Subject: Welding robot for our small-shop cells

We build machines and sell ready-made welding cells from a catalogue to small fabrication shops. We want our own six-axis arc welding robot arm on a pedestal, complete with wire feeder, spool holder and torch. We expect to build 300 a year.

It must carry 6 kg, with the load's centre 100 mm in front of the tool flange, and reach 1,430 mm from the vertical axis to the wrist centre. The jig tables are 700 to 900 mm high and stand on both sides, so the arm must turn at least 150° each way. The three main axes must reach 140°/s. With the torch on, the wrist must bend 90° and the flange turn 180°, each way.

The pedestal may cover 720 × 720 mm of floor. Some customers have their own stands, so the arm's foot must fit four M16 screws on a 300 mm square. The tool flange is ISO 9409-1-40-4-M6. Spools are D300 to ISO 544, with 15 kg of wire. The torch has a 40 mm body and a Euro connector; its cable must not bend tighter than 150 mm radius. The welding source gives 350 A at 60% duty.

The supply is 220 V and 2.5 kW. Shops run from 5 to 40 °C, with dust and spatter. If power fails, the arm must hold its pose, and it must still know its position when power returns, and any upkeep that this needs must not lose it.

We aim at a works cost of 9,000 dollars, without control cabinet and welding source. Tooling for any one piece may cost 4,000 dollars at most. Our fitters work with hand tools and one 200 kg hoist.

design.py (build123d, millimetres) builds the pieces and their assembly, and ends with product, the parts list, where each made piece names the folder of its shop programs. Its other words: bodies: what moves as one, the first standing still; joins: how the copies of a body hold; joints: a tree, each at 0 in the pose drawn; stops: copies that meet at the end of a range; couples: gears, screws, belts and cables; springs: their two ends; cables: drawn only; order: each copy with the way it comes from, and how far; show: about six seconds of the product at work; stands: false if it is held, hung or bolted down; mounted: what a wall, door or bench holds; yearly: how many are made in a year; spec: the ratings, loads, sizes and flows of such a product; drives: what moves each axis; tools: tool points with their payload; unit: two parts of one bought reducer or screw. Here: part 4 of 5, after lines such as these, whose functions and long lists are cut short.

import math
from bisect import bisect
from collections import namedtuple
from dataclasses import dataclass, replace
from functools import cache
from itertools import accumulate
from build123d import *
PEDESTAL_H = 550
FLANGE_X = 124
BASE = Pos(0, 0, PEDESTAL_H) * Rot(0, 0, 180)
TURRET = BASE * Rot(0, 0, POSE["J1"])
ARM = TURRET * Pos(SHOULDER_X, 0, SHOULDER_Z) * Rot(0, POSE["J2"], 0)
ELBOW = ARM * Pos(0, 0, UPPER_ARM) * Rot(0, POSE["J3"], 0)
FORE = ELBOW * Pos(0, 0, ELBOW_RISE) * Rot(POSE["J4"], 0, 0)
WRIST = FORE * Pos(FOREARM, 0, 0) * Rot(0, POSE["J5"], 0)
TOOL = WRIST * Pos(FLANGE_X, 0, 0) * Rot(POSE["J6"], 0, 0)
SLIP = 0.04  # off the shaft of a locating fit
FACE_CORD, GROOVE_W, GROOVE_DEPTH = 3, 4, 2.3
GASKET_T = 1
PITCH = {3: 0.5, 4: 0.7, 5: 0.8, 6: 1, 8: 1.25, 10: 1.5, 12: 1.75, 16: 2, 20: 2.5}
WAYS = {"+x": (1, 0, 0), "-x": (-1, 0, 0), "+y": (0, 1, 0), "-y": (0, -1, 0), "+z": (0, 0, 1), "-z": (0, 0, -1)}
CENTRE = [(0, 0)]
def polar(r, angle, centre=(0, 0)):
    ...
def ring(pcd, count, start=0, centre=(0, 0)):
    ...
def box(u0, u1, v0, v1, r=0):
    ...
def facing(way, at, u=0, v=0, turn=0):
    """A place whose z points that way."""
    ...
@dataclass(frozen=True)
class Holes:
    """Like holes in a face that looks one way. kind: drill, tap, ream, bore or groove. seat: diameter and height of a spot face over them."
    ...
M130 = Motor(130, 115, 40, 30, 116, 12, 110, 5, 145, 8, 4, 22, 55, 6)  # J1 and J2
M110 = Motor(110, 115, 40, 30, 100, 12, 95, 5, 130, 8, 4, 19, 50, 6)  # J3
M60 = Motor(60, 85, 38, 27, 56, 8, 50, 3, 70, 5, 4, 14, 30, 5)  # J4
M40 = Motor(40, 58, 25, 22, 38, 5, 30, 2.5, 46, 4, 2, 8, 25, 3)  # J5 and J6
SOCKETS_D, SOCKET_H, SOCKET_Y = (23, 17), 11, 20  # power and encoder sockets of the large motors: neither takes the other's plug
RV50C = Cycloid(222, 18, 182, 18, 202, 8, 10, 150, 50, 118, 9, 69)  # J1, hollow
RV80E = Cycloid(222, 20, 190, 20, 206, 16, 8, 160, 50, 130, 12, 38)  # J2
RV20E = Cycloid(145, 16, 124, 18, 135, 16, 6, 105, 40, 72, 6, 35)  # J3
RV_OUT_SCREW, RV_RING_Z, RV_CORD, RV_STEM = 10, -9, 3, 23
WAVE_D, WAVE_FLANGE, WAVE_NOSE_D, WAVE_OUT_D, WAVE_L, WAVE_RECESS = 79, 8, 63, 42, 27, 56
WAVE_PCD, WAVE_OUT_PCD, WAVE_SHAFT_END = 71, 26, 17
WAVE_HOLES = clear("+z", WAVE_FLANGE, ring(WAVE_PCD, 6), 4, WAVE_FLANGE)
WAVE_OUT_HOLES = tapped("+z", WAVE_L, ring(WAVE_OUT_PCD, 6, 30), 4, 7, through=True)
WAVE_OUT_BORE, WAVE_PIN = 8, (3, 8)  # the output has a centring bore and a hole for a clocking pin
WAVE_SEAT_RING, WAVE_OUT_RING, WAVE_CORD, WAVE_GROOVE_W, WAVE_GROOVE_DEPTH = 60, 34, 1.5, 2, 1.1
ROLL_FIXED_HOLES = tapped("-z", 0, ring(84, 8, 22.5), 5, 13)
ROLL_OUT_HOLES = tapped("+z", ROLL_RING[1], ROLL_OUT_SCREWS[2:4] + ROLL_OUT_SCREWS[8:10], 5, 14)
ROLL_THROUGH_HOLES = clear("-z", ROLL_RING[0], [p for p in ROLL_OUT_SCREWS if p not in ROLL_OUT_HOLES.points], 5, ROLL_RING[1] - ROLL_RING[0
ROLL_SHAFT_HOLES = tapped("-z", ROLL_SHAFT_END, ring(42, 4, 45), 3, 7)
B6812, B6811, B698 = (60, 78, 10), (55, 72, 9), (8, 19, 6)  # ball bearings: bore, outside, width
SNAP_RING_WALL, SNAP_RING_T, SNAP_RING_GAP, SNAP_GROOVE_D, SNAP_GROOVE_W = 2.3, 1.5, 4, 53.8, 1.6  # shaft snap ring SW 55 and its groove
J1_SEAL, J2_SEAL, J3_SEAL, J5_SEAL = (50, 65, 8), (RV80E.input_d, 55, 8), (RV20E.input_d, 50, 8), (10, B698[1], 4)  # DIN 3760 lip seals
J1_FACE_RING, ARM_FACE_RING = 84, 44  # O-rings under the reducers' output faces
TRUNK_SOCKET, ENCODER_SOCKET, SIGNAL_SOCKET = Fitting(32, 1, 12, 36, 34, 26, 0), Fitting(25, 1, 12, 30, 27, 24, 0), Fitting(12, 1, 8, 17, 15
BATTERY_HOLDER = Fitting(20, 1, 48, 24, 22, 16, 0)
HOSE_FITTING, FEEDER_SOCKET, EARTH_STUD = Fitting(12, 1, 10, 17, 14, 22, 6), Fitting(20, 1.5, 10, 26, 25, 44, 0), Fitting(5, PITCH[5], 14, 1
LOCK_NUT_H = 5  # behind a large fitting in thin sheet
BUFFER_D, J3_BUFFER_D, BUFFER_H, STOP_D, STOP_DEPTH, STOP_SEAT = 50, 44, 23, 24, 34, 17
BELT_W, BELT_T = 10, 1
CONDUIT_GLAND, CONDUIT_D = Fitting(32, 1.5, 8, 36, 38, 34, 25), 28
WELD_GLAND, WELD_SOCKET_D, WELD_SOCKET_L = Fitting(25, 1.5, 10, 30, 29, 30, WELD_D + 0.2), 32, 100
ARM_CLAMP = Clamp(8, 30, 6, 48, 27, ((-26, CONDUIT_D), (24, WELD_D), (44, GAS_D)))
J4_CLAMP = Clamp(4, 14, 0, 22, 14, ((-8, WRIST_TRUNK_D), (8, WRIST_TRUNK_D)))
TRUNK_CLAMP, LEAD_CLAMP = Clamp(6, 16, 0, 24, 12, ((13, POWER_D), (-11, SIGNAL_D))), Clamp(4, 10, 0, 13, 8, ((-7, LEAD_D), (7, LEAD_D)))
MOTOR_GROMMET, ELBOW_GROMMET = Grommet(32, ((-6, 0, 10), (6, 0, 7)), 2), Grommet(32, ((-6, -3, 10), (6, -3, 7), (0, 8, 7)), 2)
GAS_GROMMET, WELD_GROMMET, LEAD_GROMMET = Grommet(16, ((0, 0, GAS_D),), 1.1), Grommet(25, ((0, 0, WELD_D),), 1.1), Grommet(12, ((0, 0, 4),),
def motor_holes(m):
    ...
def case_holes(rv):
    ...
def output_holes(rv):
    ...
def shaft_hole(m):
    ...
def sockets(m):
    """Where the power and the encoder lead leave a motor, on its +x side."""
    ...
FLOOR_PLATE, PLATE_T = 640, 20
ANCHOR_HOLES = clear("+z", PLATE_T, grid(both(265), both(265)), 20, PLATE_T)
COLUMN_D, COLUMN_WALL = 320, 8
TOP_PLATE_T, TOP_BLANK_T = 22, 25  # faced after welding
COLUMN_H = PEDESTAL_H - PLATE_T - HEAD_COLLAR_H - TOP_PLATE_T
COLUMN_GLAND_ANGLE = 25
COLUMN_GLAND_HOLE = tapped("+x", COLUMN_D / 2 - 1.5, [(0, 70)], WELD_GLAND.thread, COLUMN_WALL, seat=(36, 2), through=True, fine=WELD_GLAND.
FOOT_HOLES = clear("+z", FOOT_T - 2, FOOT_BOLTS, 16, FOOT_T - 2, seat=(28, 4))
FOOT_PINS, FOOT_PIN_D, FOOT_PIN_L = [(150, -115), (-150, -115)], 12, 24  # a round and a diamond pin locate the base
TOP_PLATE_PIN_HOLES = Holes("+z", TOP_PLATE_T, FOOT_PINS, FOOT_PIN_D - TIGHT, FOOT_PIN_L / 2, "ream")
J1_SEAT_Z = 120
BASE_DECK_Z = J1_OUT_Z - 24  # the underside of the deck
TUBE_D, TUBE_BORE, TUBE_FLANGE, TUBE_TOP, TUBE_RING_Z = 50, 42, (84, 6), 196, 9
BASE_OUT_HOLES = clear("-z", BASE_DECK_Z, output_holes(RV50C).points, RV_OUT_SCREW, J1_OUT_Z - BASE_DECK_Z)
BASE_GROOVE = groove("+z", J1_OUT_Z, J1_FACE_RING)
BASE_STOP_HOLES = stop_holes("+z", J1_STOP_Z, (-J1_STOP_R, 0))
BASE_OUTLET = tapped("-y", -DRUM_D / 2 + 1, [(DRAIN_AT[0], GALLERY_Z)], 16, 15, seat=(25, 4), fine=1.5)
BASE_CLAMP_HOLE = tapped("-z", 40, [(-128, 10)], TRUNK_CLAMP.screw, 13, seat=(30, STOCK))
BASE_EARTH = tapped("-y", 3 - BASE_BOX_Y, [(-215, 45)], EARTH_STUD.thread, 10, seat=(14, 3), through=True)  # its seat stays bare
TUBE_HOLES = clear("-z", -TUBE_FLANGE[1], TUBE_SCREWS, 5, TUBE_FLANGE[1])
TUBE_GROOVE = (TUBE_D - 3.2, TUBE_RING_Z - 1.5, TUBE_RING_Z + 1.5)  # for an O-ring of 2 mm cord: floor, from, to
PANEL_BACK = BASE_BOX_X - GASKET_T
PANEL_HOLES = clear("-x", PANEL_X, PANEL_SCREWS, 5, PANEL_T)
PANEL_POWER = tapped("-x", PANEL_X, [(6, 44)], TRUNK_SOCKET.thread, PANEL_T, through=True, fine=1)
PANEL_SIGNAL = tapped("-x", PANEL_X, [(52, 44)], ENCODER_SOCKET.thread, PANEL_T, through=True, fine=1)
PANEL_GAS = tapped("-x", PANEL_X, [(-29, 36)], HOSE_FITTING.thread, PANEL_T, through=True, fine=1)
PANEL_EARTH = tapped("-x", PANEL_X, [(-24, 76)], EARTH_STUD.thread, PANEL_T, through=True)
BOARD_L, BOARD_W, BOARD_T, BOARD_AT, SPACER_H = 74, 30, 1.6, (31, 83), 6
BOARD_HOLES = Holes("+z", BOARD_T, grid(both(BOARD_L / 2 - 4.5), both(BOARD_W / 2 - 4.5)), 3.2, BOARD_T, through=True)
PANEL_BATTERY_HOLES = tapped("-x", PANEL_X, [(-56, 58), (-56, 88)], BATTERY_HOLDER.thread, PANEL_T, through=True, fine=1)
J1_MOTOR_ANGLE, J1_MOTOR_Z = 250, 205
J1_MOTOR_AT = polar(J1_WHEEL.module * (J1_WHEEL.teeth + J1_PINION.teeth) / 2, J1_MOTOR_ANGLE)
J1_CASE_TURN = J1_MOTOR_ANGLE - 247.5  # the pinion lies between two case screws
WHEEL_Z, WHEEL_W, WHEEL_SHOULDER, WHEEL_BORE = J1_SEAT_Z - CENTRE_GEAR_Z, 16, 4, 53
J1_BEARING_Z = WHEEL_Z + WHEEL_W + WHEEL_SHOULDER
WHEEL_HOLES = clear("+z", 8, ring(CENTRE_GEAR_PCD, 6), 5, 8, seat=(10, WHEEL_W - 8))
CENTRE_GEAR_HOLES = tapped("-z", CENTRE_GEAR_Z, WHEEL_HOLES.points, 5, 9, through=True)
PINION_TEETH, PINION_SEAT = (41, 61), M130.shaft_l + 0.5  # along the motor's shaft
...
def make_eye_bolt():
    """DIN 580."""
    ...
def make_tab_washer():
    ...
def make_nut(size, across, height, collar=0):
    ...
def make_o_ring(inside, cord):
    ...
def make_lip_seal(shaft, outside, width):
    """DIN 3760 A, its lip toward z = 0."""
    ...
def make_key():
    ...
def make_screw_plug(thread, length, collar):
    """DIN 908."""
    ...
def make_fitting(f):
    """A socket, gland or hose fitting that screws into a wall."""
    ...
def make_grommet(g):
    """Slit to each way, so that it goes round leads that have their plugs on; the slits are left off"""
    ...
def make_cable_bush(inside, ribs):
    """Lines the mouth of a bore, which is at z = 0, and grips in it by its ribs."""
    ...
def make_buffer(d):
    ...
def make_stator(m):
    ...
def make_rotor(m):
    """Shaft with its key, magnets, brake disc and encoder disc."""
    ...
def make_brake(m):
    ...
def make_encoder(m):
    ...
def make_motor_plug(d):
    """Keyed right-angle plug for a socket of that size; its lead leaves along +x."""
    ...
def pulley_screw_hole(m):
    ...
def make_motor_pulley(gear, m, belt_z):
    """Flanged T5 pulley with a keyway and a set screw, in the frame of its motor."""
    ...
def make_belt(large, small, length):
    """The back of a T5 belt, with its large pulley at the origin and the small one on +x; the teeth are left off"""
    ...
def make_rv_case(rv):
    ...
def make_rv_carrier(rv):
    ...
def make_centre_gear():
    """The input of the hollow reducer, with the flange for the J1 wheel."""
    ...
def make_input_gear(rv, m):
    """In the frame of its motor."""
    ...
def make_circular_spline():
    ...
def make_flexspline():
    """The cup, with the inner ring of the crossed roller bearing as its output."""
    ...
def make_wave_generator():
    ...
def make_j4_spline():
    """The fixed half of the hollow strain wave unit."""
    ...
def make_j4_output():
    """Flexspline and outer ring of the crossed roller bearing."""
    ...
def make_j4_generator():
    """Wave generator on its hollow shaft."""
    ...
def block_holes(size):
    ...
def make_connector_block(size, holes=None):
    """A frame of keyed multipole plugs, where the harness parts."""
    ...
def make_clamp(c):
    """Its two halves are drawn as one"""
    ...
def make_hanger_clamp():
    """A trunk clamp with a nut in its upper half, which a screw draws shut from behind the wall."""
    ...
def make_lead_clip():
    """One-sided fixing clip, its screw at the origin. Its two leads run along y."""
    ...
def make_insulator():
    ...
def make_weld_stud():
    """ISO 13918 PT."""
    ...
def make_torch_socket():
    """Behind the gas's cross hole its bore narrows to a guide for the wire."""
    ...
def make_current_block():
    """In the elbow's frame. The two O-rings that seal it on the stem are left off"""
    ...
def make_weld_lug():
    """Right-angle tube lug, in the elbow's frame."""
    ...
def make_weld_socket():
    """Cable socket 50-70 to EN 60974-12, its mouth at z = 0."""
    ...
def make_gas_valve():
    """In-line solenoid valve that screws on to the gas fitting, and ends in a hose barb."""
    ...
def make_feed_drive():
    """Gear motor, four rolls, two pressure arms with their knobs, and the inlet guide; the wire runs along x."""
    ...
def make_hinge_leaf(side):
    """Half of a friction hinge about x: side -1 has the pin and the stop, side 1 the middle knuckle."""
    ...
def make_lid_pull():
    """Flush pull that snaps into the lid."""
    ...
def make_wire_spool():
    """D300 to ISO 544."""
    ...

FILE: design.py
def make_torch_body():
    """Along the tool's x, like the rest of the torch."""
    with BuildPart() as body:
        spin([(TORCH_BORE, TORCH_REAR), (TORCH_D, TORCH_REAR, -1), (TORCH_D, SENSOR_X[0]), (TORCH_BORE, SENSOR_X[0])], "x", (0, TORCH_Z))
        spin(box(TORCH_D, TORCH_COLLAR[0], CLAMP_X[1], CLAMP_X[1] + TORCH_COLLAR[1]), "x", (0, TORCH_Z))
        rod(TORCH_PIN[0] + SLIP, "x", CLAMP_X[1], CLAMP_X[1] + TORCH_COLLAR[1], CLAMP_PIN_HOLE.points[0], Mode.SUBTRACT)
    return body.part


def make_shock_sensor():
    start, end = SENSOR_X
    with BuildPart() as sensor:
        spin([(TORCH_BORE, start), (58, start, -2), (58, start + 24), (54, start + 24), (54, start + 28), (58, start + 28), (58, end - 26, -2), (44, end - 26), (40, end - 12), (32, end - 12),
              (32, end, -1), (TORCH_BORE, end)], "x", (0, TORCH_Z))
    return sensor.part


def make_swan_neck():
    with BuildPart() as neck:
        with BuildLine(Plane.XZ):
            FilletPolyline((SENSOR_X[1], TORCH_Z), (NECK_BEND_X, TORCH_Z), polar(NECK_L - NOZZLE_L - STICK_OUT, -NECK_ANGLE, (NECK_BEND_X, TORCH_Z)), radius=120)
        with BuildSketch(Plane.YZ.offset(SENSOR_X[1])), Locations((0, TORCH_Z)):
            Circle(9)
            Circle(TORCH_BORE / 2, mode=Mode.SUBTRACT)
        sweep()
    return neck.part


def make_gas_nozzle():
    """Its mouth is at z = 0."""
    with BuildPart() as nozzle:
        spin([(15, 0), (18, 0), (25, -24), (25, -NOZZLE_L, -1), (TORCH_BORE, -NOZZLE_L), (TORCH_BORE, -44), (0, -44), (0, -40), (20, -40), (20, -24)])
        machine(Holes("+z", -40, ring(10, 6), 2.5, 4))
    return nozzle.part


def make_contact_tip():
    with BuildPart() as tip:
        spin([(0, -40), (7, -40), (7, -7), (4, -1), (1.2, -1), (1.2, STICK_OUT), (0, STICK_OUT)])
    return tip.part


# ---------------------------------------------------------------- Places
PEDESTAL = Rot(0, 0, 180)
COLUMN = Pos(0, 0, PLATE_T) * Rot(0, 0, COLUMN_GLAND_ANGLE)
TOP_PLATE = PEDESTAL * Pos(0, 0, PEDESTAL_H - TOP_PLATE_T)
ANCHORS = [PEDESTAL * place for place in ANCHOR_HOLES.places()]
BOARD = BASE * facing("+x", PANEL_BACK + SPACER_H, *BOARD_AT)
CABLE_TUBE = BASE * Pos(0, 0, BASE_DECK_Z)
TUBE_MOUTHS = [BASE * facing("-z", BASE_DECK_Z - TUBE_FLANGE[1]), BASE * facing("+z", TUBE_TOP)]
TRUNK_CLAMPS = [frame * hole.places()[0] * Rot(0, 0, 90) for frame, hole in ((BASE, BASE_CLAMP_HOLE), (TURRET, TURRET_CLAMP_HOLE))]
HANGER_CLAMP = TURRET * facing("+y", TURRET_WALL_Y, *TURRET_HANGER_HOLE.points[0], 90)
STOPS = [frame * socket.places()[0] for frame, (_, socket, _) in zip((BASE, ARM, ARM), (BASE_STOP_HOLES, *ARM_STOP_HOLES))]
TURRET_TERMINALS = TURRET * facing("+z", TURRET_FLOOR_Z, *TURRET_BLOCK_AT)
GROMMETS = [TURRET * hole.places()[0] for hole in TURRET_GROMMET_HOLES]
WELD_SOCKET = COLUMN * facing("-x", 540, 0, WELD_SOCKET_D / 2 - PLATE_T)  # lies on the floor behind the pedestal
WELD_GLANDS = [frame * hole.places()[0] for frame, hole in ((COLUMN, COLUMN_GLAND_HOLE), (TURRET, TURRET_WELD_HOLE), (ELBOW, SHELL_WELD))]
J1_CASE = TURRET * facing("-z", J1_SEAT_Z, turn=-J1_CASE_TURN)
J1_INPUT = TURRET * Rot(0, 0, J1_MOTOR_ANGLE)
J1_MOTOR, J1_ROTOR = (TURRET * facing("-z", J1_MOTOR_Z, *J1_MOTOR_AT, turn) for turn in (180, -J1_MOTOR_ANGLE))
J2_CASE = TURRET * facing("-y", J2_SEAT_Y, *J2_AT)
J2_MOTOR = TURRET * facing("-y", J2_MOTOR_Y, *J2_AT, -90)
HUB_CAP = ARM * facing("-y", HUB_CAP_Y)
HARNESS_CLAMPS = [ARM * place for place in ARM_CLAMP_HOLES.places()]
J3_CASE = ELBOW * facing("-y", J3_SEAT_Y)
J3_MOTOR = ELBOW * facing("-y", J3_MOTOR_Y, turn=-90)
J4_INPUT = ELBOW * facing("+x", 0, *J4_AT)
J4_CASE, J4_OUTPUT = J4_INPUT * Pos(0, 0, J4_SEAT_X), FORE * facing("+x", J4_SEAT_X)

J4_MOTOR = ELBOW * facing("+x", J4_MOTOR_X, *J4_MOTOR_AT, 180)
ELBOW_COVER = ELBOW * Pos(-GASKET_T, 0, 0)
J5_INPUT, J5_CASE = (FORE * facing(way, J5_SEAT_Y, *J5_AT) for way in ("+y", "-y"))
J5_MOTOR = FORE * facing("+y", LEDGE_Y, *J5_MOTOR_AT, 180)
J4_CLAMPS = [frame * hole.places()[0] * Rot(0, 0, 90) for frame, hole in ((ELBOW, CLAMP_BRACKET_THREAD), (FORE, J5_PLATE_CLAMP_HOLE))]
WRIST_PIVOT = WRIST * facing("-y", -WRIST_Y)
LEAD_CLIP = WRIST_PIVOT * PIVOT_CLIP_HOLE.places()[0] * Rot(0, 0, 90)
LEAD_HOLDER = FORE * FOREARM_CLAMP_HOLE.places()[0] * Rot(0, 0, 90)
GASKETS = [FORE * facing(side.way, side.at) for side in FOREARM_SIDES]
SIDE_COVERS = [place * Pos(0, 0, GASKET_T) for place in GASKETS]
J6_MOTOR, J6_CASE = (WRIST * facing("+x", x, turn=180) for x in (WRIST_FACE, J6_SEAT_X))
TOOL_FLANGE = TOOL * facing("+x", 0)
NOZZLE = TOOL * Pos(WIRE_TIP[0], 0, WIRE_TIP[1]) * Rot(0, 90 + NECK_ANGLE, 0) * Pos(0, 0, -STICK_OUT)
FEED_DRIVE = ELBOW * facing("+y", PARTITION_Y, *DRIVE_AT)
GAS_VALVE = ELBOW * facing("+x", FEEDER_X[0] + FEEDER_T, *GAS_AT)
FEEDER_TERMINALS = ELBOW * facing("-x", FRONT_X, *FEEDER_BLOCK_AT)
STEM_SEAT = ELBOW * facing("-x", CURRENT_ENDS[0], *WIRE_AT)
HINGE = ELBOW * Pos(0, HINGE_Y, FEEDER_TOP + HINGE_R)
FIXED_LEAVES, LID_LEAVES = ([HINGE * Pos(x, 0, 0) * Rot(turn, 0, 0) for x in HINGE_XS] for turn in (0, LID_OPEN))
LID = HINGE * Rot(LID_OPEN, 0, 0) * Pos(0, -HINGE_Y, -FEEDER_TOP - HINGE_R)
SPOOL = TURRET * facing("+y", SPOOL_ARM_Y, *SPOOL_AT)
PLUGS = [motor * socket * Rot(0, 0, turn) for motor, m, turn in ((J1_MOTOR, M130, 90), (J2_MOTOR, M130, 90), (J3_MOTOR, M110, 180)) for socket in sockets(m)]


def seats(frames, holes, above=0):
    return [frame * place for frame in (frames if isinstance(frames, list) else [frames]) for place in holes.places(above)]


def on_axis(frames, z):
    return seats(frames, Holes("+z", z, CENTRE, 0, 0))


def in_groove(frame, *grooves):
    return [place for f in grooves for place in seats(frame, f, FACE_CORD / 2 - f.depth)]


GREASE_PLUGS = seats(TURRET, TURRET_J1_GREASE) + seats(TURRET, TURRET_J2_GREASE) + seats(ELBOW, ELBOW_GREASE)
EARTH_STUDS = seats(BASE, PANEL_EARTH) + seats(BASE, BASE_EARTH) + seats(TURRET, TURRET_EARTH) + seats(ARM, ARM_EARTH)
WAVE_RING_Z = WAVE_GROOVE_DEPTH - WAVE_CORD / 2

# Name: body, standard, size, length and the places of the heads. Cap screws are grade 12.9.
Screws = namedtuple("Screws", "body standard size length places")
CAP, BUTTON, SET = "ISO4762", "ISO7380", "ISO4026"
SCREWS = {name: Screws(*row) for name, row in {
    "Foot screw": ("base", CAP, 16, 40, seats(BASE, FOOT_HOLES)),
    "J1 output screw": ("base", CAP, 10, 40, seats(BASE, BASE_OUT_HOLES)),
    "Tube screw": ("base", CAP, 5, 16, seats(CABLE_TUBE, TUBE_HOLES)),
    "J1 buffer screw": ("base", CAP, 8, 65, on_axis(STOPS[0], STOP_SEAT)),
    "Base clamp screw with thread lock": ("base", CAP, 6, 35, on_axis(TRUNK_CLAMPS[0], TRUNK_CLAMP.height)),
    "Panel screw": ("base", BUTTON, 5, 12, seats(BASE, PANEL_HOLES)),
    "Board screw": ("base", CAP, 3, 12, seats(BOARD, BOARD_HOLES)),
    "J1 case screw": ("turret", CAP, 10, 35, seats(J1_CASE, case_holes(RV50C))),
    "J1 wheel screw": ("J1 input", CAP, 5, 16, seats(J1_INPUT * Pos(0, 0, WHEEL_Z), WHEEL_HOLES)),
    "J1 pinion screw with thread lock": ("J1 rotor", CAP, 6, 16, on_axis(J1_ROTOR, PINION_SEAT + PINION_WASHER[2])),
    "J1 motor screw": ("turret", CAP, 8, 25, seats(J1_MOTOR, motor_holes(M130))),
    "Turret lid screw": ("turret", BUTTON, 5, 12, seats(TURRET, LID_HOLES)),
    "Turret block screw": ("turret", CAP, 4, 40, seats(TURRET_TERMINALS, TURRET_BLOCK_HOLES)),
    "Turret clamp screw with thread lock": ("turret", CAP, 6, 35, on_axis(TRUNK_CLAMPS[1], TRUNK_CLAMP.height)),
    "Hanger clamp screw with thread lock": ("turret", CAP, 6, 35, seats(TURRET, TURRET_HANGER_HOLE)),
    "Hatch screw": ("turret", BUTTON, 4, 12, seats(TURRET, HATCH_HOLES)),
    "J2 case screw": ("turret", CAP, 8, 35, seats(J2_CASE, case_holes(RV80E))),
    "J2 motor screw": ("turret", CAP, 8, 25, seats(J2_MOTOR, motor_holes(M130))),
    "J2 input screw with thread lock": ("J2 rotor", CAP, 6, 35, on_axis(J2_MOTOR, M130.shaft_l + RV_STEM)),
    "Spool arm screw": ("turret", CAP, 8, 20, seats(TURRET, SPOOL_ARM_HOLES)),
    "Spindle screw with thread lock": ("turret", CAP, 10, 25, seats(TURRET, SPINDLE_SCREW_HOLE)),
    "Spool drive screw": ("spool", CAP, 5, 20, seats(SPOOL, HUB_PIN_HOLE, DRIVE_SLEEVE[2])),
    "J2 output screw": ("upper arm", CAP, 10, 40, seats(ARM, ARM_J2_HOLES)),
    "Hub cap screw": ("upper arm", BUTTON, 5, 10, seats(HUB_CAP, HUB_CAP_HOLES)),
    "J3 output screw": ("upper arm", CAP, 10, 35, seats(ARM, ARM_J3_HOLES)),
    "Arm buffer screw": ("upper arm", CAP, 8, 65, on_axis(STOPS[1:], STOP_SEAT)),
    "Harness clamp screw with thread lock": ("upper arm", CAP, 8, 60, on_axis(HARNESS_CLAMPS, ARM_CLAMP.height)),
    "J3 case screw": ("elbow", CAP, 6, 30, seats(J3_CASE, case_holes(RV20E))),
    "J3 motor screw": ("elbow", CAP, 8, 25, seats(J3_MOTOR, motor_holes(M110))),
    "J3 input screw with thread lock": ("J3 rotor", CAP, 6, 35, on_axis(J3_MOTOR, M110.shaft_l + RV_STEM)),
    "J4 case screw": ("elbow", CAP, 5, 25, seats(J4_CASE, ROLL_FIXED_HOLES, ELBOW_J4_HOLES.depth)),
    "J4 pulley screw with thread lock": ("J4 input", CAP, 3, 30, seats(J4_INPUT, J4_PULLEY_HOLES)),
    "J4 motor screw": ("elbow", CAP, 5, 14, seats(J4_MOTOR, motor_holes(M60))),
    "J4 set screw with thread lock": ("J4 rotor", SET, 4, 5, seats(J4_MOTOR, pulley_screw_hole(M60))),
    "J4 plate screw": ("elbow", CAP, 6, 16, seats(ELBOW, ELBOW_POST_HOLES, J4_PLATE_T)),
    "Elbow block screw": ("elbow", CAP, 4, 12, seats(ELBOW, J4_PLATE_BLOCK_HOLES)),
    "Clamp bracket screw": ("elbow", CAP, 4, 10, seats(ELBOW, CLAMP_BRACKET_HOLES)),
    "Elbow clamp screw with thread lock": ("elbow", CAP, 4, 30, on_axis(J4_CLAMPS[0], J4_CLAMP.height)),
    "Elbow cover screw": ("elbow", CAP, 5, 20, seats(ELBOW_COVER, ELBOW_COVER_EARS)),
    "Tray screw with thread lock": ("elbow", CAP, 6, 16, seats(ELBOW, TRAY_HOLES)),
    "Feed drive screw": ("elbow", CAP, 5, 16, seats(FEED_DRIVE, DRIVE_HOLES)),
    "Lug screw": ("elbow", CAP, 8, 16, seats(ELBOW, CURRENT_HOLE, LUG_T)),
    "Torch socket screw with thread lock": ("elbow", CAP, 4, 16, seats(ELBOW, FRONT_TORCH_HOLES, EURO_FLANGE_T)),
    "Feeder block screw": ("elbow", BUTTON, 4, 12, seats(ELBOW, FRONT_BLOCK_HOLES)),
    "Service cover screw": ("elbow", BUTTON, 3, 8, seats(ELBOW, SERVICE_HOLES)),
    "Hinge screw with thread lock": ("elbow", BUTTON, 3, 6, seats(FIXED_LEAVES, LEAF_HOLES)),
    "Feeder lid screw with thread lock": ("feeder lid", BUTTON, 3, 6, seats(LID, LID_HINGE_HOLES)),
    "J4 output screw": ("forearm", CAP, 5, 25, seats(FORE, FOREARM_FLANGE_HOLES)),
    "J4 ring screw": ("forearm", CAP, 5, 70, seats(J4_OUTPUT, ROLL_THROUGH_HOLES)),
    "J5 case screw": ("forearm", CAP, 4, 20, seats(J5_INPUT, BEARING_CAP_HOLES)),
    "J5 generator screw with thread lock": ("J5 input", CAP, 3, 8, on_axis(J5_CASE, WAVE_SHAFT_END + 2)),
    "J5 pulley screw with thread lock": ("J5 input", BUTTON, 3, 8, on_axis(J5_INPUT, J5_PULLEY_TEETH[1] + J5_WASHER[2])),
    "J5 motor screw": ("forearm", CAP, 4, 10, seats(J5_MOTOR, motor_holes(M40))),
    "J5 set screw with thread lock": ("J5 rotor", SET, 4, 5, seats(J5_MOTOR, pulley_screw_hole(M40))),
    "J5 plate screw": ("forearm", CAP, 4, 12, seats(FORE, FOREARM_PLATE_HOLES, J5_PLATE_T)),
    "Forearm block screw": ("forearm", CAP, 4, 12, seats(FORE, J5_PLATE_BLOCK_HOLES)),
    "Forearm clamp screw with thread lock": ("forearm", CAP, 4, 30, on_axis(J4_CLAMPS[1], J4_CLAMP.height)),
    "Lead clamp screw with thread lock": ("forearm", CAP, 4, 20, on_axis(LEAD_HOLDER, LEAD_CLAMP.height)),
    "Belt cover screw with thread lock": ("forearm", CAP, 4, 16, seats(SIDE_COVERS[0], SIDE_COVER_HOLES)),
    "Cable cover screw with thread lock": ("forearm", CAP, 4, 16, seats(SIDE_COVERS[1], SIDE_COVER_HOLES)),
    "J5 output screw with thread lock": ("wrist", CAP, 4, 12, seats(WRIST, replace(WRIST_J5_HOLES, way="-y", at=WRIST_ACCESS.floor))),
    "Pivot screw with thread lock": ("wrist", CAP, 3, 12, seats(WRIST_PIVOT, PIVOT_HOLES)),
    "Lead clip screw with thread lock": ("wrist", BUTTON, 3, 5, on_axis(LEAD_CLIP, CLIP_T)),
    "J6 case screw": ("wrist", CAP, 4, 25, seats(J6_CASE, WAVE_HOLES)),
    "J6 motor screw with thread lock": ("wrist", CAP, 4, 12, seats(J6_MOTOR, motor_holes(M40))),
    "J6 generator screw with thread lock": ("J6 rotor", CAP, 3, 8, on_axis(J6_CASE, WAVE_SHAFT_END + 2)),
    "Flange screw with thread lock": ("flange", CAP, 4, 12, seats(TOOL_FLANGE, FLANGE_SCREW_HOLES)),
    "Bracket screw": ("flange", CAP, 6, 20, seats(TOOL, BRACKET_HOLES)),
    "Torch clamp screw": ("flange", CAP, 6, 30, seats(TOOL, BRACKET_CLAMP_HOLES)),
    "Pinch screw": ("flange", CAP, 5, 25, seats(TOOL, PINCH_HOLES)),
}.items()}


def screws(name):
    row = SCREWS[name]
    return [place * make_screw(row.standard, row.size, row.length) for place in row.places]


def spread(places, piece):
    return [place * piece for place in places]


if __name__ == "__main__":
    assembly = Compound(children=[
        PEDESTAL * make_floor_plate(),  # Floor plate-1
        *spread(on_axis(ANCHORS, -PLATE_T), make_pin(20, 52)),  # Anchor stud
        *spread(ANCHORS, make_ring(21, 37, 3)),  # Anchor washer
        *spread(on_axis(ANCHORS, 3), make_nut(20, 30, 18)),  # Anchor nut
        COLUMN * make_column(),  # Column-1
        COLUMN * Pos(0, 0, COLUMN_H) * make_head_collar(),  # Head collar-1
        *spread([Rot(0, 0, turn) * Pos(COLUMN_D / 2, 0, PLATE_T) for turn in range(0, 360, 90)], make_gusset()),  # Gusset
        TOP_PLATE * make_top_plate(),  # Top plate-1
        seats(TOP_PLATE, TOP_PLATE_PIN_HOLES, -FOOT_PIN_L / 2)[0] * make_pin(FOOT_PIN_D, FOOT_PIN_L),  # Foot dowel-1
        seats(TOP_PLATE, TOP_PLATE_PIN_HOLES, -FOOT_PIN_L / 2)[1] * make_diamond_pin(FOOT_PIN_D, FOOT_PIN_L),  # Foot diamond pin-1
        BASE * make_base(),  # Base-1
        BASE * make_connector_panel(),  # Connector panel-1
        BASE * facing("+x", PANEL_BACK) * make_panel_gasket(),  # Panel gasket-1
        *spread(seats(BASE, PANEL_POWER), make_fitting(TRUNK_SOCKET)),  # Trunk socket
        *spread(seats(BASE, PANEL_SIGNAL), make_fitting(ENCODER_SOCKET)),  # Encoder socket
        *spread([*seats(BASE, PANEL_GAS), seats(ELBOW, REAR_FITTINGS)[1]], make_fitting(HOSE_FITTING)),  # Gas fitting
        *spread(EARTH_STUDS, make_fitting(EARTH_STUD)),  # Earth stud
        BOARD * make_battery_board(),  # Battery board-1
        *spread(seats(BOARD, BOARD_HOLES, -BOARD_T - SPACER_H), make_ring(3.2, 6, SPACER_H)),  # Board spacer
        *spread(seats(BASE, PANEL_BATTERY_HOLES), make_fitting(BATTERY_HOLDER)),  # Encoder battery
        CABLE_TUBE * make_cable_tube(),  # Cable tube-1
        CABLE_TUBE * Pos(0, 0, TUBE_RING_Z) * make_o_ring(TUBE_GROOVE[0], 2),  # Tube O-ring-1
        *spread(TUBE_MOUTHS, make_cable_bush(TUBE_BORE, 3)),  # Tube bush
        *spread(TRUNK_CLAMPS, make_clamp(TRUNK_CLAMP)),  # Trunk clamp
        HANGER_CLAMP * make_hanger_clamp(),  # Trunk hanger clamp-1
        *spread(STOPS, make_stop_pin()),  # Stop pin
        *spread(STOPS[:2], make_buffer(BUFFER_D)),  # Stop buffer
        STOPS[2] * make_buffer(J3_BUFFER_D),  # J3 stop buffer-1
        BASE * facing("-z", J1_SEAT_Z) * make_rv_carrier(RV50C),  # J1 reducer carrier-1
        J1_CASE * make_rv_case(RV50C),  # J1 reducer case-1
        J1_INPUT * facing("-z", J1_SEAT_Z) * make_centre_gear(),  # J1 centre gear-1
        J1_CASE * Pos(0, 0, RV_RING_Z) * make_o_ring(RV50C.pilot_d - 5, RV_CORD),  # J1 O-ring-1
        *spread(in_groove(BASE, BASE_GROOVE), make_o_ring(J1_FACE_RING, FACE_CORD)),  # J1 output O-ring
        *spread(seats(TURRET, TURRET_J1_PILOT, 1), make_o_ring(M130.pilot_d, 2)),  # J1 motor O-ring
        J1_INPUT * Pos(0, 0, WHEEL_Z) * make_j1_wheel(),  # J1 wheel-1
        TURRET * Pos(0, 0, J1_BEARING_Z) * make_ring(B6812[0], 68, B6812[2]),  # J1 wheel bearing inner ring-1
        TURRET * Pos(0, 0, J1_BEARING_Z) * make_ring(68.4, *B6812[1:]),  # J1 wheel bearing outer ring-1
        TURRET * Pos(0, 0, TURRET_J1_SEAL_BORE.at) * make_lip_seal(*J1_SEAL),  # J1 lip seal-1
        TURRET * make_turret(),  # Turret-1
        *spread(seats(TURRET, TURRET_EYE_HOLE), make_eye_bolt()),  # Eye bolt
        *spread([J1_MOTOR, J2_MOTOR], make_stator(M130)),  # Motor 130 stator
        *spread([J1_ROTOR, J2_MOTOR], make_rotor(M130)),  # Motor 130 rotor
        *spread([J1_MOTOR, J2_MOTOR], make_brake(M130)),  # Motor 130 brake
        *spread([J1_MOTOR, J2_MOTOR], make_encoder(M130)),  # Motor 130 encoder
        *spread(PLUGS[::2], make_motor_plug(SOCKETS_D[0])),  # Motor plug
        *spread(PLUGS[1::2], make_motor_plug(SOCKETS_D[1])),  # Encoder plug
        J1_ROTOR * make_j1_pinion(),  # J1 pinion-1
        J1_ROTOR * Pos(0, 0, PINION_SEAT) * make_ring(*PINION_WASHER),  # Pinion washer-1
        TURRET * make_turret_lid(),  # Turret lid-1
        TURRET * facing("+z", TURRET_BOX_TOP) * make_lid_gasket(),  # Lid gasket-1
        TURRET_TERMINALS * make_connector_block(TURRET_BLOCK, TURRET_BLOCK_HOLES),  # Turret connector block-1
        TURRET * facing("+x", HATCH_X) * make_hatch_gasket(),  # Hatch gasket-1
        TURRET * make_hatch_cover(),  # Hatch cover-1
        *spread(GREASE_PLUGS, make_screw_plug(10, 8, 14)),  # Grease plug
        *spread(seats(TURRET, TURRET_GLAND_HOLE) + seats(ELBOW_COVER, ELBOW_GLAND_HOLE), make_fitting(CONDUIT_GLAND)),  # Conduit gland

        *spread(GROMMETS, make_grommet(MOTOR_GROMMET)),  # Grommet
        *spread(seats(TURRET, TURRET_GAS_HOLE), make_grommet(GAS_GROMMET)),  # Gas grommet
        *spread(seats(ELBOW_COVER, ELBOW_GROMMET_HOLE), make_grommet(ELBOW_GROMMET)),  # Elbow grommet
        WELD_SOCKET * make_weld_socket(),  # Weld socket-1
        J2_CASE * make_rv_case(RV80E),  # J2 reducer case-1
        ARM * facing("-y", J2_SEAT_Y) * make_rv_carrier(RV80E),  # J2 reducer carrier-1
        J2_MOTOR * make_input_gear(RV80E, M130),  # J2 input gear-1
        J2_CASE * Pos(0, 0, RV_RING_Z) * make_o_ring(RV80E.pilot_d - 5, RV_CORD),  # J2 O-ring-1
        TURRET * TURRET_J2_SEAL_BORE.places(-J2_SEAL[2])[0] * make_lip_seal(*J2_SEAL),  # J2 lip seal-1
        ARM * make_upper_arm(),  # Upper arm-1
        *spread(in_groove(ARM, *ARM_GROOVES), make_o_ring(ARM_FACE_RING, FACE_CORD)),  # Arm O-ring
        HUB_CAP * make_hub_cap(),  # Hub cap-1
        *spread(seats(ARM, ARM_J2_PLUG) + seats(ARM, ARM_J3_PLUG) + seats(BASE, BASE_OUTLET), make_screw_plug(16, 12, 21)),  # Grease outlet plug
        *spread(HARNESS_CLAMPS, make_clamp(ARM_CLAMP)),  # Harness clamp
        J3_CASE * make_rv_case(RV20E),  # J3 reducer case-1
        ARM * facing("-y", J3_SEAT_Y, *J3_AT) * make_rv_carrier(RV20E),  # J3 reducer carrier-1
        J3_MOTOR * make_input_gear(RV20E, M110),  # J3 input gear-1
        J3_CASE * Pos(0, 0, RV_RING_Z) * make_o_ring(RV20E.pilot_d - 5, RV_CORD),  # J3 O-ring-1
        ELBOW * ELBOW_SEAL_BORE.places(-J3_SEAL[2])[0] * make_lip_seal(*J3_SEAL),  # J3 lip seal-1
        J3_MOTOR * make_stator(M110),  # Motor 110 stator-1
        J3_MOTOR * make_rotor(M110),  # Motor 110 rotor-1
        J3_MOTOR * make_brake(M110),  # Motor 110 brake-1
        J3_MOTOR * make_encoder(M110),  # Motor 110 encoder-1
        ELBOW * make_elbow_housing(),  # Elbow housing-1
        ELBOW_COVER * make_elbow_cover(),  # Elbow cover-1
        ELBOW_COVER * facing("+x", CASE_REAR) * make_elbow_gasket(),  # Elbow gasket-1
        ELBOW * make_j4_motor_plate(),  # J4 motor plate-1
        ELBOW * make_clamp_bracket(),  # Clamp bracket-1
        *spread(J4_CLAMPS, make_clamp(J4_CLAMP)),  # Wrist trunk clamp
        ELBOW * facing("-x", J4_MOTOR_X, *ELBOW_BLOCK_AT) * make_connector_block(ELBOW_BLOCK),  # Elbow connector block-1
        J4_MOTOR * make_stator(M60),  # Motor 60 stator-1
        J4_MOTOR * make_rotor(M60),  # Motor 60 rotor-1
        J4_MOTOR * make_brake(M60),  # Motor 60 brake-1
        J4_MOTOR * make_encoder(M60),  # Motor 60 encoder-1
        J4_MOTOR * make_motor_pulley(J4_PINION, M60, J4_BELT_X - J4_MOTOR_X),  # J4 motor pulley-1
        J4_INPUT * Pos(0, 0, J4_BELT_X) * Rot(0, 0, J4_MOTOR_ANGLE) * make_belt(J4_PULLEY, J4_PINION, J4_BELT),  # J4 belt-1
        J4_INPUT * make_j4_pulley(),  # J4 pulley-1
        J4_CASE * make_j4_spline(),  # J4 circular spline-1
        J4_CASE * make_j4_generator(),  # J4 wave generator-1
        J4_OUTPUT * make_j4_output(),  # J4 flexspline-1
        FORE * facing("+x", 0) * make_cable_sleeve(),  # Cable sleeve-1
        FORE * make_forearm(),  # Forearm-1
        *spread(GASKETS, make_side_gasket()),  # Side gasket
        *spread(SIDE_COVERS, make_side_cover()),  # Side cover
        FORE * make_j5_motor_plate(),  # J5 motor plate-1
        FORE * facing("-y", LEDGE_Y, *FOREARM_BLOCK_AT) * make_connector_block(FOREARM_BLOCK),  # Forearm connector block-1
        *spread([J5_MOTOR, J6_MOTOR], make_stator(M40)),  # Motor 40 stator
        *spread([J5_MOTOR, J6_MOTOR], make_rotor(M40)),  # Motor 40 rotor
        *spread([J5_MOTOR, J6_MOTOR], make_brake(M40)),  # Motor 40 brake
        *spread([J5_MOTOR, J6_MOTOR], make_encoder(M40)),  # Motor 40 encoder
        J5_MOTOR * make_motor_pulley(J5_PINION, M40, J5_SEAT_Y + J5_BELT_Z - LEDGE_Y),  # J5 motor pulley-1
        J5_INPUT * Pos(0, 0, J5_BELT_Z) * Rot(0, 0, 180) * make_belt(J5_PULLEY, J5_PINION, J5_BELT),  # J5 belt-1
        J5_INPUT * make_j5_pulley(),  # J5 pulley-1
        J5_INPUT * Pos(0, 0, J5_PULLEY_TEETH[1]) * make_ring(*J5_WASHER),  # J5 pulley washer-1
        J5_INPUT * make_j5_shaft(),  # J5 shaft-1
        *spread([J5_INPUT * Pos(0, 0, z) for z in J5_KEYS], make_key()),  # J5 key
        J5_INPUT * make_bearing_cap(),  # Bearing cap-1
        *spread([J5_INPUT * Pos(0, 0, z) for z in J5_BEARING_ZS], make_ring(B698[0], 12, B698[2])),  # J5 shaft bearing inner ring
        *spread([J5_INPUT * Pos(0, 0, z) for z in J5_BEARING_ZS], make_ring(12.4, *B698[1:])),  # J5 shaft bearing outer ring
        *spread([J5_INPUT * Pos(0, 0, z + B698[2]) for z in J5_BEARING_ZS], make_ring(*J5_SPACER)),  # J5 spacer
        J5_INPUT * Pos(0, 0, J5_SEAL_Z) * make_lip_seal(*J5_SEAL),  # J5 lip seal-1
        *spread(on_axis([J5_CASE, J6_CASE], WAVE_RING_Z), make_o_ring(WAVE_SEAT_RING, WAVE_CORD)),  # Wrist seat O-ring
        *spread(on_axis([J5_CASE, J6_CASE], WAVE_L - WAVE_RING_Z), make_o_ring(WAVE_OUT_RING, WAVE_CORD)),  # Wrist output O-ring
        *spread(on_axis(J6_MOTOR, WAVE_RING_Z), make_o_ring(M40.pilot_d, WAVE_CORD)),  # J6 motor O-ring
        *spread([J5_CASE, J6_CASE], make_circular_spline()),  # Wrist circular spline
        *spread([J5_CASE, J6_CASE], make_wave_generator()),  # Wrist wave generator
        *spread([WRIST * facing("-y", J5_SEAT_Y), TOOL * facing("+x", J6_SEAT_X - FLANGE_X)], make_flexspline()),  # Wrist flexspline
        WRIST_PIVOT * make_wrist_pivot(),  # Wrist pivot-1
        WRIST_PIVOT * Pos(0, 0, SNAP_RING_Z) * make_snap_ring(),  # Pivot snap ring-1
        LEAD_CLIP * make_lead_clip(),  # Lead clip-1
        LEAD_HOLDER * make_clamp(LEAD_CLAMP),  # Lead clamp-1
        FORE * facing("-y", -LEDGE_Y, *J5_AT) * make_ring(B6811[0], 63, B6811[2]),  # Pivot bearing inner ring-1
        FORE * facing("-y", -LEDGE_Y, *J5_AT) * make_ring(63.4, *B6811[1:]),  # Pivot bearing outer ring-1
        WRIST * make_wrist_housing(),  # Wrist housing-1
        *spread(seats(WRIST, WRIST_DOWEL_HOLE, -WRIST_DOWEL_L), make_pin(WAVE_OUT_BORE, WRIST_DOWEL_L)),  # Wrist dowel
        J6_MOTOR * make_j6_adapter(),  # J6 adapter-1
        TOOL_FLANGE * make_tool_flange(),  # Tool flange-1
        *spread(seats(TOOL_FLANGE, FLANGE_CLOCK_HOLE, -FLANGE_CLOCK_HOLE.depth), make_pin(*WAVE_PIN)),  # J6 output dowel
        *spread(seats(TOOL_FLANGE, FLANGE_PIN_HOLE, -7), make_pin(FLANGE_PIN, 16)),  # Flange dowel
        TOOL_FLANGE * make_centring_ring(),  # Centring ring-1
        TOOL * make_torch_bracket(),  # Torch bracket-1
        TOOL * make_torch_clamp(),  # Torch clamp-1
        seats(TOOL, BRACKET_DOWEL_HOLES, -BRACKET_DOWEL_HOLES.depth)[0] * make_pin(*CLAMP_DOWEL),  # Clamp dowel-1
        seats(TOOL, BRACKET_DOWEL_HOLES, -BRACKET_DOWEL_HOLES.depth)[1] * Rot(0, 0, 90) * make_diamond_pin(*CLAMP_DOWEL),  # Clamp diamond pin-1
        *spread(seats(TOOL, CLAMP_PIN_HOLE, TORCH_COLLAR[1] - 1 - TORCH_PIN[1]), make_pin(*TORCH_PIN)),  # Torch dowel
        TOOL * make_torch_body(),  # Torch body-1
        TOOL * make_shock_sensor(),  # Shock sensor-1
        TOOL * make_swan_neck(),  # Swan neck-1
        NOZZLE * make_gas_nozzle(),  # Gas nozzle-1
        NOZZLE * make_contact_tip(),  # Contact tip-1
        ELBOW * make_feeder_tray(),  # Feeder tray-1
        *spread([ELBOW * Pos(*p, PAD_Z + TRAY.t) for p in INSULATORS], make_insulator()),  # Feeder insulator
        *spread(seats(ELBOW, TRAY_STUD_HOLES), make_nut(6, 10, 5.2, 1.8)),  # Insulator nut
        *spread([ELBOW * Pos(*p, FEEDER_FLOOR) for p in INSULATORS], make_weld_stud()),  # Weld stud
        ELBOW * make_feeder_shell(),  # Feeder shell-1
        ELBOW * make_feeder_front(),  # Feeder front-1
        ELBOW * make_feeder_back(),  # Feeder back-1
        ELBOW * make_feeder_partition(),  # Feeder partition-1
        *spread(seats(ELBOW, LEAD_WAY), make_grommet(LEAD_GROMMET)),  # Lead grommet
        *spread(seats(ELBOW, PARTITION_WAYS[1]), make_grommet(WELD_GROMMET)),  # Weld grommet
        *spread(WELD_GLANDS, make_fitting(WELD_GLAND)),  # Weld gland
        *spread(seats(ELBOW, SHELL_WELD, -FEEDER_T - LOCK_NUT_H), make_nut(WELD_GLAND.thread, WELD_GLAND.hexagon, LOCK_NUT_H)),  # Weld gland nut
        ELBOW * make_current_block(),  # Current block-1
        STEM_SEAT * make_ring(*STEM_SPRING),  # Stem washer-1
        STEM_SEAT * Pos(0, 0, STEM_SPRING[2]) * make_nut(STEM_D, 18, STEM_NUT_H),  # Stem nut-1
        ELBOW * make_weld_lug(),  # Weld lug-1
        FEEDER_TERMINALS * make_connector_block(FEEDER_BLOCK),  # Feeder connector block-1
        ELBOW * make_service_cover(),  # Service cover-1
        FEED_DRIVE * make_feed_drive(),  # Feed drive-1
        *spread(seats(ELBOW, FRONT_TORCH), make_torch_socket()),  # Torch socket
        GAS_VALVE * make_gas_valve(),  # Gas valve-1
        *spread(seats(ELBOW, FRONT_SIGNAL), make_fitting(SIGNAL_SOCKET)),  # Signal socket
        *spread(seats(ELBOW, REAR_SOCKET), make_fitting(FEEDER_SOCKET)),  # Feeder socket
        *spread(seats(ELBOW, REAR_SOCKET, -FEEDER_T - LOCK_NUT_H), make_nut(FEEDER_SOCKET.thread, FEEDER_SOCKET.hexagon, LOCK_NUT_H)),  # Feeder socket nut
        *spread([TURRET * GUIDE_HOLE.places()[0], ELBOW * REAR_FITTINGS.places()[0]], make_fitting(HOSE_FITTING)),  # Liner fitting
        *spread(FIXED_LEAVES, make_hinge_leaf(-1)),  # Hinge fixed leaf
        *spread(LID_LEAVES, make_hinge_leaf(1)),  # Hinge moving leaf
        LID * make_feeder_lid(),  # Feeder lid-1
        *spread([LID * Pos(x, 0, 0) for x in (LID_X[0], LID_X[1] - FEEDER_T)], make_lid_cheek()),  # Lid cheek
        LID * facing("+y", FEEDER_Y[1], *PULL_AT) * make_lid_pull(),  # Lid pull-1
        TURRET * make_spool_arm(),  # Spool arm-1
        SPOOL * make_spool_spindle(),  # Spool spindle-1
        SPOOL * make_spool_hub(),  # Spool hub-1
        *spread(seats(SPOOL, HUB_PIN_HOLE), make_ring(*DRIVE_SLEEVE)),  # Drive pin sleeve
        SPOOL * Pos(0, 0, BRAKE_Z) * make_tab_washer(),  # Brake washer-1
        SPOOL * Pos(0, 0, SPRING_Z) * make_brake_spring(),  # Brake spring-1
        SPOOL * Pos(0, 0, SPRING_Z + SPRING_L) * make_ring(13, 24, 2.5),  # Spring washer-1
        SPOOL * Pos(0, 0, SPRING_Z + SPRING_L + 2.5) * make_nut(12, 18, 10.8, 3.6),  # Brake nut-1
        SPOOL * Pos(0, 0, SPOOL_Z) * make_wire_spool(),  # Wire spool-1
        SPOOL * Pos(0, 0, SPOOL_Z) * make_ring(SPOOL_CORE, COIL_D, SPOOL_W - 12, 6),  # Welding wire-1
        SPOOL * Pos(0, 0, SPOOL_END) * make_spool_nut(),  # Spool nut-1
        *screws("Foot screw"),  # Foot screw
        *screws("J1 output screw"),  # J1 output screw
        *screws("Tube screw"),  # Tube screw
        *screws("J1 buffer screw"),  # J1 buffer screw
        *screws("Panel screw"),  # Panel screw
        *screws("Board screw"),  # Board screw
        *screws("Base clamp screw with thread lock"),  # Base clamp screw with thread lock
        *screws("J1 case screw"),  # J1 case screw
        *screws("J1 wheel screw"),  # J1 wheel screw
        *screws("J1 pinion screw with thread lock"),  # J1 pinion screw with thread lock
        *screws("J1 motor screw"),  # J1 motor screw
        *screws("Turret lid screw"),  # Turret lid screw
        *screws("Turret block screw"),  # Turret block screw
        *screws("Turret clamp screw with thread lock"),  # Turret clamp screw with thread lock
        *screws("Hanger clamp screw with thread lock"),  # Hanger clamp screw with thread lock
        *screws("Hatch screw"),  # Hatch screw
        *screws("J2 case screw"),  # J2 case screw
        *screws("J2 motor screw"),  # J2 motor screw
        *screws("J2 input screw with thread lock"),  # J2 input screw with thread lock
        *screws("Spool arm screw"),  # Spool arm screw
        *screws("Spindle screw with thread lock"),  # Spindle screw with thread lock
        *screws("Spool drive screw"),  # Spool drive screw
        *screws("J2 output screw"),  # J2 output screw
        *screws("Hub cap screw"),  # Hub cap screw
        *screws("J3 output screw"),  # J3 output screw
        *screws("Arm buffer screw"),  # Arm buffer screw
        *screws("Harness clamp screw with thread lock"),  # Harness clamp screw with thread lock
        *screws("J3 case screw"),  # J3 case screw
        *screws("J3 motor screw"),  # J3 motor screw
        *screws("J3 input screw with thread lock"),  # J3 input screw with thread lock
        *screws("J4 case screw"),  # J4 case screw
        *screws("J4 pulley screw with thread lock"),  # J4 pulley screw with thread lock
        *screws("J4 motor screw"),  # J4 motor screw
        *screws("J4 set screw with thread lock"),  # J4 set screw with thread lock
        *screws("J4 plate screw"),  # J4 plate screw
        *screws("Elbow block screw"),  # Elbow block screw
        *screws("Clamp bracket screw"),  # Clamp bracket screw
        *screws("Elbow clamp screw with thread lock"),  # Elbow clamp screw with thread lock
        *screws("Elbow cover screw"),  # Elbow cover screw
        *screws("Tray screw with thread lock"),  # Tray screw with thread lock
        *screws("Feed drive screw"),  # Feed drive screw
        *screws("Lug screw"),  # Lug screw
        *screws("Torch socket screw with thread lock"),  # Torch socket screw with thread lock
        *screws("Feeder block screw"),  # Feeder block screw
        *screws("Service cover screw"),  # Service cover screw
        *screws("Hinge screw with thread lock"),  # Hinge screw with thread lock
        *screws("Feeder lid screw with thread lock"),  # Feeder lid screw with thread lock
        *screws("J4 output screw"),  # J4 output screw
        *screws("J4 ring screw"),  # J4 ring screw
        *screws("J5 case screw"),  # J5 case screw
        *screws("J5 generator screw with thread lock"),  # J5 generator screw with thread lock
        *screws("J5 pulley screw with thread lock"),  # J5 pulley screw with thread lock
        *screws("J5 motor screw"),  # J5 motor screw
        *screws("J5 set screw with thread lock"),  # J5 set screw with thread lock
        *screws("J5 plate screw"),  # J5 plate screw
        *screws("Forearm block screw"),  # Forearm block screw
        *screws("Forearm clamp screw with thread lock"),  # Forearm clamp screw with thread lock
        *screws("Lead clamp screw with thread lock"),  # Lead clamp screw with thread lock
        *screws("Belt cover screw with thread lock"),  # Belt cover screw with thread lock
        *screws("Cable cover screw with thread lock"),  # Cable cover screw with thread lock
        *screws("J5 output screw with thread lock"),  # J5 output screw with thread lock
        *screws("Pivot screw with thread lock"),  # Pivot screw with thread lock
        *screws("Lead clip screw with thread lock"),  # Lead clip screw with thread lock
        *screws("J6 case screw"),  # J6 case screw
        *screws("J6 motor screw with thread lock"),  # J6 motor screw with thread lock
        *screws("J6 generator screw with thread lock"),  # J6 generator screw with thread lock
        *screws("Flange screw with thread lock"),  # Flange screw with thread lock
        *screws("Bracket screw"),  # Bracket screw
        *screws("Torch clamp screw"),  # Torch clamp screw
        *screws("Pinch screw"),  # Pinch screw
    ])


# ---------------------------------------------------------------- Product
def spot(frame, *p):
    return [round(c, 4) for c in (frame * Pos(p)).position]


def heading(frame, way):
    return [round(c, 5) for c in (frame * Pos(WAYS.get(way, way))).position - frame.position]


def thread(d, pitch, place, length, male):
    return {"male": male, "d": d, "pitch": pitch, "from": spot(place, 0, 0, 0), "to": spot(place, 0, 0, -length)}


def female(*features):
    return [thread(f.d, f.pitch, place, f.depth, False) for f in features for place in f.places()]


def male(d, pitch, length, start=0):
    return [thread(d, pitch, Pos(0, 0, start), length, True)]


def made(names, material, finish, **more):
    return {name: {"folder": name.lower().replace(" ", "_"), "material": material, "finish": finish, **more} for name in names.split(", ")}


def bought(name, finish, material, grams, threads=None):
    return {"bought": name, "finish": finish, "material": material, "grams": grams, **({"threads": threads} if threads else {})}


def fitting(name, f, finish, material, grams):
    return bought(name, finish, material, grams, male(f.thread, f.pitch, f.reach))


def lock_nut(f, finish, material, grams):
    return bought(f"gland lock nut M{f.thread} x {f.pitch}", finish, material, grams, [thread(f.thread, f.pitch, Pos(0, 0, LOCK_NUT_H), LOCK_NUT_H, False)])


def servo(m, rating, grams):
    name = f"AC servo motor, {m.side} flange, 220 V, {rating}, 17-bit multi-turn absolute encoder, shaft seal"
    parts = {"stator": ("black paint", "aluminium", None), "rotor": ("steel", "steel", female(shaft_hole(m))), "brake": ("black paint", "steel", None), "encoder": ("black plastic", "PA6", None)}
    return {f"Motor {m.side} {part}": bought(name, finish, material, g, threads) for (part, (finish, material, threads)), g in zip(parts.items(), grams)}


def unit(name, parts, finish="steel"):
    return {part: bought(name, finish, "steel", *rest) for part, rest in parts.items()}


ORANGE, BLACK, RED = "#f2641e paint", "black paint", "red paint"
HOLLOW_WAVE = "hollow shaft strain wave reducer, size 32, 50:1, with crossed roller bearing"
TORCH = "robot MIG torch, 350 A, air cooled, with shock sensor"
WIRE = "welding wire ER70S-6, 1.2 mm, 15 kg on a D300 spool"
FRICTION_HINGE = "torque hinge 40 x 52, 1 N m, with stop"
PIECES = {
    **made("Floor plate, Column, Gusset, Top plate, Feeder tray, Spool arm, Connector panel, Hatch cover", "mild steel S235", BLACK),
    **made("Base", "cast iron", ORANGE),
    **made("Turret, Upper arm, Elbow housing, Elbow cover, Forearm, Side cover, Wrist housing", "aluminium A356", ORANGE),  # the foundry heat treats them to T6
    **made("Turret lid, Hub cap", "mild steel S235", ORANGE),
    **made("J4 motor plate, J5 motor plate", "mild steel S235", "zinc steel"),
    **made("Cable tube, J5 shaft, Wrist pivot, Centring ring", "steel C45", "blackened steel"),
    **made("Tool flange", "steel C45", "nickel"),
    **made("J1 wheel, J1 pinion", "alloy steel 42CrMo4", "steel"),
    **made("Stop pin", "alloy steel 42CrMo4", "blackened steel"),
    **made("J4 pulley, J5 pulley, Bearing cap, J6 adapter, Torch clamp, Torch bracket", "aluminium 6061-T6", "aluminium"),
    **made("Feeder shell, Feeder front, Feeder back, Feeder partition, Service cover", "aluminium 5052-H32", BLACK),
    **made("Feeder lid, Lid cheek", "aluminium 5052-H32", RED),
    **made("Cable sleeve", "acetal (POM)", "white plastic"),
    **made("Side gasket, Panel gasket, Lid gasket, Hatch gasket, Elbow gasket", "rubber NBR", "black rubber"),  # drawn as cut; the screws squeeze them by about a sixth
    **made("Battery board", "FR4", "green"),
    **made("Spool spindle", "steel C45", "blackened steel", threads=male(12, PITCH[12], SPINDLE_L - BRAKE_Z, SPINDLE_L)),
    **made("Spool hub", "acetal (POM)", "black plastic", threads=male(HUB_THREAD, HUB_PITCH, 20, SPOOL_END + 18)),
    **made("Spool nut", "acetal (POM)", "black plastic", threads=[thread(HUB_THREAD, HUB_PITCH, Pos(0, 0, NUT_H), NUT_H, False)]),
    **made("Brake spring", "spring steel", "steel"),
    **made("Head collar", "mild steel S235", BLACK),
    **made("Clamp bracket", "mild steel S235", "zinc steel"),
    **servo(M130, "1.5 kW, 6 N m, brake 24 V 8 N m", (5200, 2000, 1500, 300)),
    **servo(M110, "750 W, 2.4 N m, brake 24 V 4 N m", (2800, 1100, 900, 200)),
    **servo(M60, "400 W, 1.27 N m, brake 24 V 1.3 N m", (950, 350, 420, 80)),
    **servo(M40, "100 W, 0.32 N m, brake 24 V 0.35 N m", (330, 110, 170, 40)),

    **unit("hollow cycloidal reducer RV-50C, 32.54:1", {"J1 reducer case": (6200,), "J1 reducer carrier": (7600, female(output_holes(RV50C))), "J1 centre gear": (800, female(CENTRE_GEAR_HOLES))}),
    **unit("cycloidal reducer RV-80E, 121:1", {"J2 reducer case": (4900,), "J2 reducer carrier": (7800, female(output_holes(RV80E))), "J2 input gear": (400,)}),
    **unit("cycloidal reducer RV-20E, 121:1", {"J3 reducer case": (1700,), "J3 reducer carrier": (2700, female(output_holes(RV20E))), "J3 input gear": (300,)}),
    **unit(HOLLOW_WAVE, {"J4 circular spline": (1100, female(ROLL_FIXED_HOLES)), "J4 flexspline": (1400, female(ROLL_OUT_HOLES)), "J4 wave generator": (600, female(ROLL_SHAFT_HOLES))}, "blackened steel"),
    **unit("strain wave reducer, size 17, 50:1, with crossed roller bearing",
           {"Wrist circular spline": (480,), "Wrist flexspline": (110, female(WAVE_OUT_HOLES)), "Wrist wave generator": (70,)}),
    **unit("ball bearing 6812, 60 x 78 x 10", {"J1 wheel bearing inner ring": (48,), "J1 wheel bearing outer ring": (57,)}),
    **unit("ball bearing 6811-2RS, 55 x 72 x 9", {"Pivot bearing inner ring": (38,), "Pivot bearing outer ring": (45,)}),
    **{f"J5 shaft bearing {part} ring": {"bought": "BEARING 698"} for part in ("inner", "outer")},
    **{f"J{k} O-ring": {"bought": f"ORING {rv.pilot_d - 5}x{RV_CORD}"} for k, rv in enumerate((RV50C, RV80E, RV20E), 1)},
    **{f"J{k} lip seal": bought("radial shaft seal DIN 3760 A {} x {} x {}, FKM".format(*seal), "black rubber", "rubber FKM", g)
       for k, seal, g in ((1, J1_SEAL, 15), (2, J2_SEAL, 15), (3, J3_SEAL, 15), (5, J5_SEAL, 2))},
    **{f"J{k} motor pulley": bought(f"flanged T5 timing pulley, {gear.teeth} teeth, bore {m.shaft_d}", "aluminium", "aluminium", g, female(pulley_screw_hole(m)))
       for k, gear, m, g in ((4, J4_PINION, M60, 45), (5, J5_PINION, M40, 30))},
    **{f"J{k} belt": bought(f"T5 toothed belt {length} x {BELT_W}", "black rubber", "rubber", round(length / 40)) for k, length in ((4, J4_BELT), (5, J5_BELT))},
    **{f"{name} connector block": bought(f"keyed multipole connector block, {poles}", "grey plastic", "PA6", g, female(block_holes(size)))
       for name, size, poles, g in (("Elbow", ELBOW_BLOCK, "24 x 13 A and 24 x 5 A", 60), ("Forearm", FOREARM_BLOCK, "24 x 5 A", 35), ("Feeder", FEEDER_BLOCK, "6 x 13 A", 20))},
    "Turret connector block": bought("keyed multipole connector block, 6 x 23 A, 24 x 13 A and 36 x 5 A", "grey plastic", "PA6", 160),
    **{name: {"bought": f"{row.standard} M{row.size}x{row.length}"} for name, row in SCREWS.items()},
    "J1 output O-ring": {"bought": f"ORING {J1_FACE_RING}x{FACE_CORD}"},
    "J1 motor O-ring": {"bought": f"ORING {M130.pilot_d}x2"},
    "Arm O-ring": {"bought": f"ORING {ARM_FACE_RING}x{FACE_CORD}"},
    "Tube O-ring": {"bought": f"ORING {TUBE_GROOVE[0]}x2"},
    **{f"{name} O-ring": {"bought": f"ORING {d}x{WAVE_CORD}"} for name, d in (("Wrist seat", WAVE_SEAT_RING), ("Wrist output", WAVE_OUT_RING), ("J6 motor", M40.pilot_d))},
    "Anchor stud": bought("chemical anchor M20, the part above the floor", "zinc steel", "steel", 130, male(20, PITCH[20], 52, 52)),  # 170 more are bonded into the floor
    "Anchor washer": {"bought": "ISO7089 M20"},
    "Anchor nut": {"bought": "ISO4032 M20"},
    "Flange dowel": {"bought": f"ISO2338 {FLANGE_PIN}x16"},
    "Foot dowel": {"bought": f"ISO2338 {FOOT_PIN_D}x{FOOT_PIN_L}"},
    "Foot diamond pin": bought(f"diamond locating pin {FOOT_PIN_D} x {FOOT_PIN_L}, hardened and ground", "steel", "steel", 18),
    **{f"{name} dowel": {"bought": "ISO2338 {}x{}".format(*size)}
       for name, size in (("Wrist", (WAVE_OUT_BORE, WRIST_DOWEL_L)), ("J6 output", WAVE_PIN), ("Clamp", CLAMP_DOWEL), ("Torch", TORCH_PIN))},
    "Clamp diamond pin": bought("diamond locating pin {} x {}, hardened and ground".format(*CLAMP_DOWEL), "steel", "steel", 3),
    "Eye bolt": bought("lifting eye bolt DIN 580 M10, 230 kg", "zinc steel", "steel", 110, male(TURRET_EYE_HOLE.d, TURRET_EYE_HOLE.pitch, EYE_SHANK)),
    "Brake washer": bought("internal tab washer DIN 462 12", "zinc steel", "steel", 3),
    "Spring washer": {"bought": "ISO7089 M12"},
    "Brake nut": {"bought": "ISO7040 M12"},
    "Pinion washer": bought("shaft end washer 6.4 x 27 x 2", "blackened steel", "steel", 8),
    "J5 pulley washer": bought("shaft end washer 3.2 x 12 x 1", "zinc steel", "steel", 1),
    "Pivot snap ring": bought(f"snap ring SW {B6811[0]}, a light circlip for shafts, {SNAP_RING_WALL} x {SNAP_RING_T}", "blackened steel", "spring steel", 4.7) | {"flexible": True},
    "J5 key": bought("parallel key DIN 6885 A 2 x 2 x 6", "steel", "steel", 0.2),
    "J5 spacer": bought("bearing spacer 8.2 x 11 x 2.5", "steel", "steel", 0.8),
    "Drive pin sleeve": bought("spacer 5.3 x 8 x 8", "zinc steel", "steel", 1.8),
    "Board spacer": bought("spacer 3.2 x 6 x 6", "white plastic", "PA6", 0.2),
    "Encoder battery": fitting("encoder backup cell ER14505, 3.6 V, in a panel holder M20 x 1 with a screw cap", BATTERY_HOLDER, "black plastic", "ABS", 35),
    "Stop buffer": bought(f"polyurethane spring sleeve {BUFFER_D} x {STOP_D} x {BUFFER_H}, 90 Shore A", "black rubber", "polyurethane", 42),
    "J3 stop buffer": bought(f"polyurethane spring sleeve {J3_BUFFER_D} x {STOP_D} x {BUFFER_H}, 90 Shore A", "black rubber", "polyurethane", 30),
    "Grease plug": bought("screw plug DIN 908 M10 x 1, coated with thread sealant", "zinc steel", "steel", 8, male(10, 1, 8)),
    "Grease outlet plug": bought("screw plug DIN 908 M16 x 1.5, coated with thread sealant", "zinc steel", "steel", 24, male(16, 1.5, 12)),
    "Motor plug": bought("keyed right-angle servo power plug M23, 25 A", "nickel", "zinc", 80, [thread(SOCKETS_D[0], 1, Pos(), 7, False)]),
    "Encoder plug": bought("keyed right-angle encoder plug M17, 9 poles", "nickel", "zinc", 45, [thread(SOCKETS_D[1], 1, Pos(), 7, False)]),
    "Trunk socket": fitting("keyed panel socket M32 x 1, 6 poles of 23 A and 24 of 13 A", TRUNK_SOCKET, "nickel", "zinc", 110),
    "Encoder socket": fitting("keyed panel socket M25 x 1, 50 poles of 5 A", ENCODER_SOCKET, "nickel", "zinc", 70),
    "Earth stud": fitting("earth terminal M5 with its nuts and toothed washers", EARTH_STUD, "brass", "brass", 12),
    "Weld socket": bought("insulated weld cable socket 50-70, EN 60974-12, 400 A", "black rubber", "brass", 190),
    "Weld gland": fitting("cable gland M25 x 1.5", WELD_GLAND, "black plastic", "PA6", 18),
    "Weld gland nut": lock_nut(WELD_GLAND, "black plastic", "PA6", 3),
    "Weld lug": bought("right-angle tube lug 70 mm2, M8, crimped and sleeved", "copper", "copper", 40),
    "Current block": bought("current and gas block for the 12 mm stem of a Euro torch connector", "brass", "brass", 110, female(CURRENT_HOLE)),
    "Stem washer": bought("disc spring washer DIN 2093 {1} x {0} x {2}, 2 high when free".format(*STEM_SPRING), "blackened steel", "steel", 3.5),  # the nut draws it flat, with 4 kN
    "Stem nut": {"bought": f"ISO4035 M{STEM_D}x{STEM_PITCH}"},
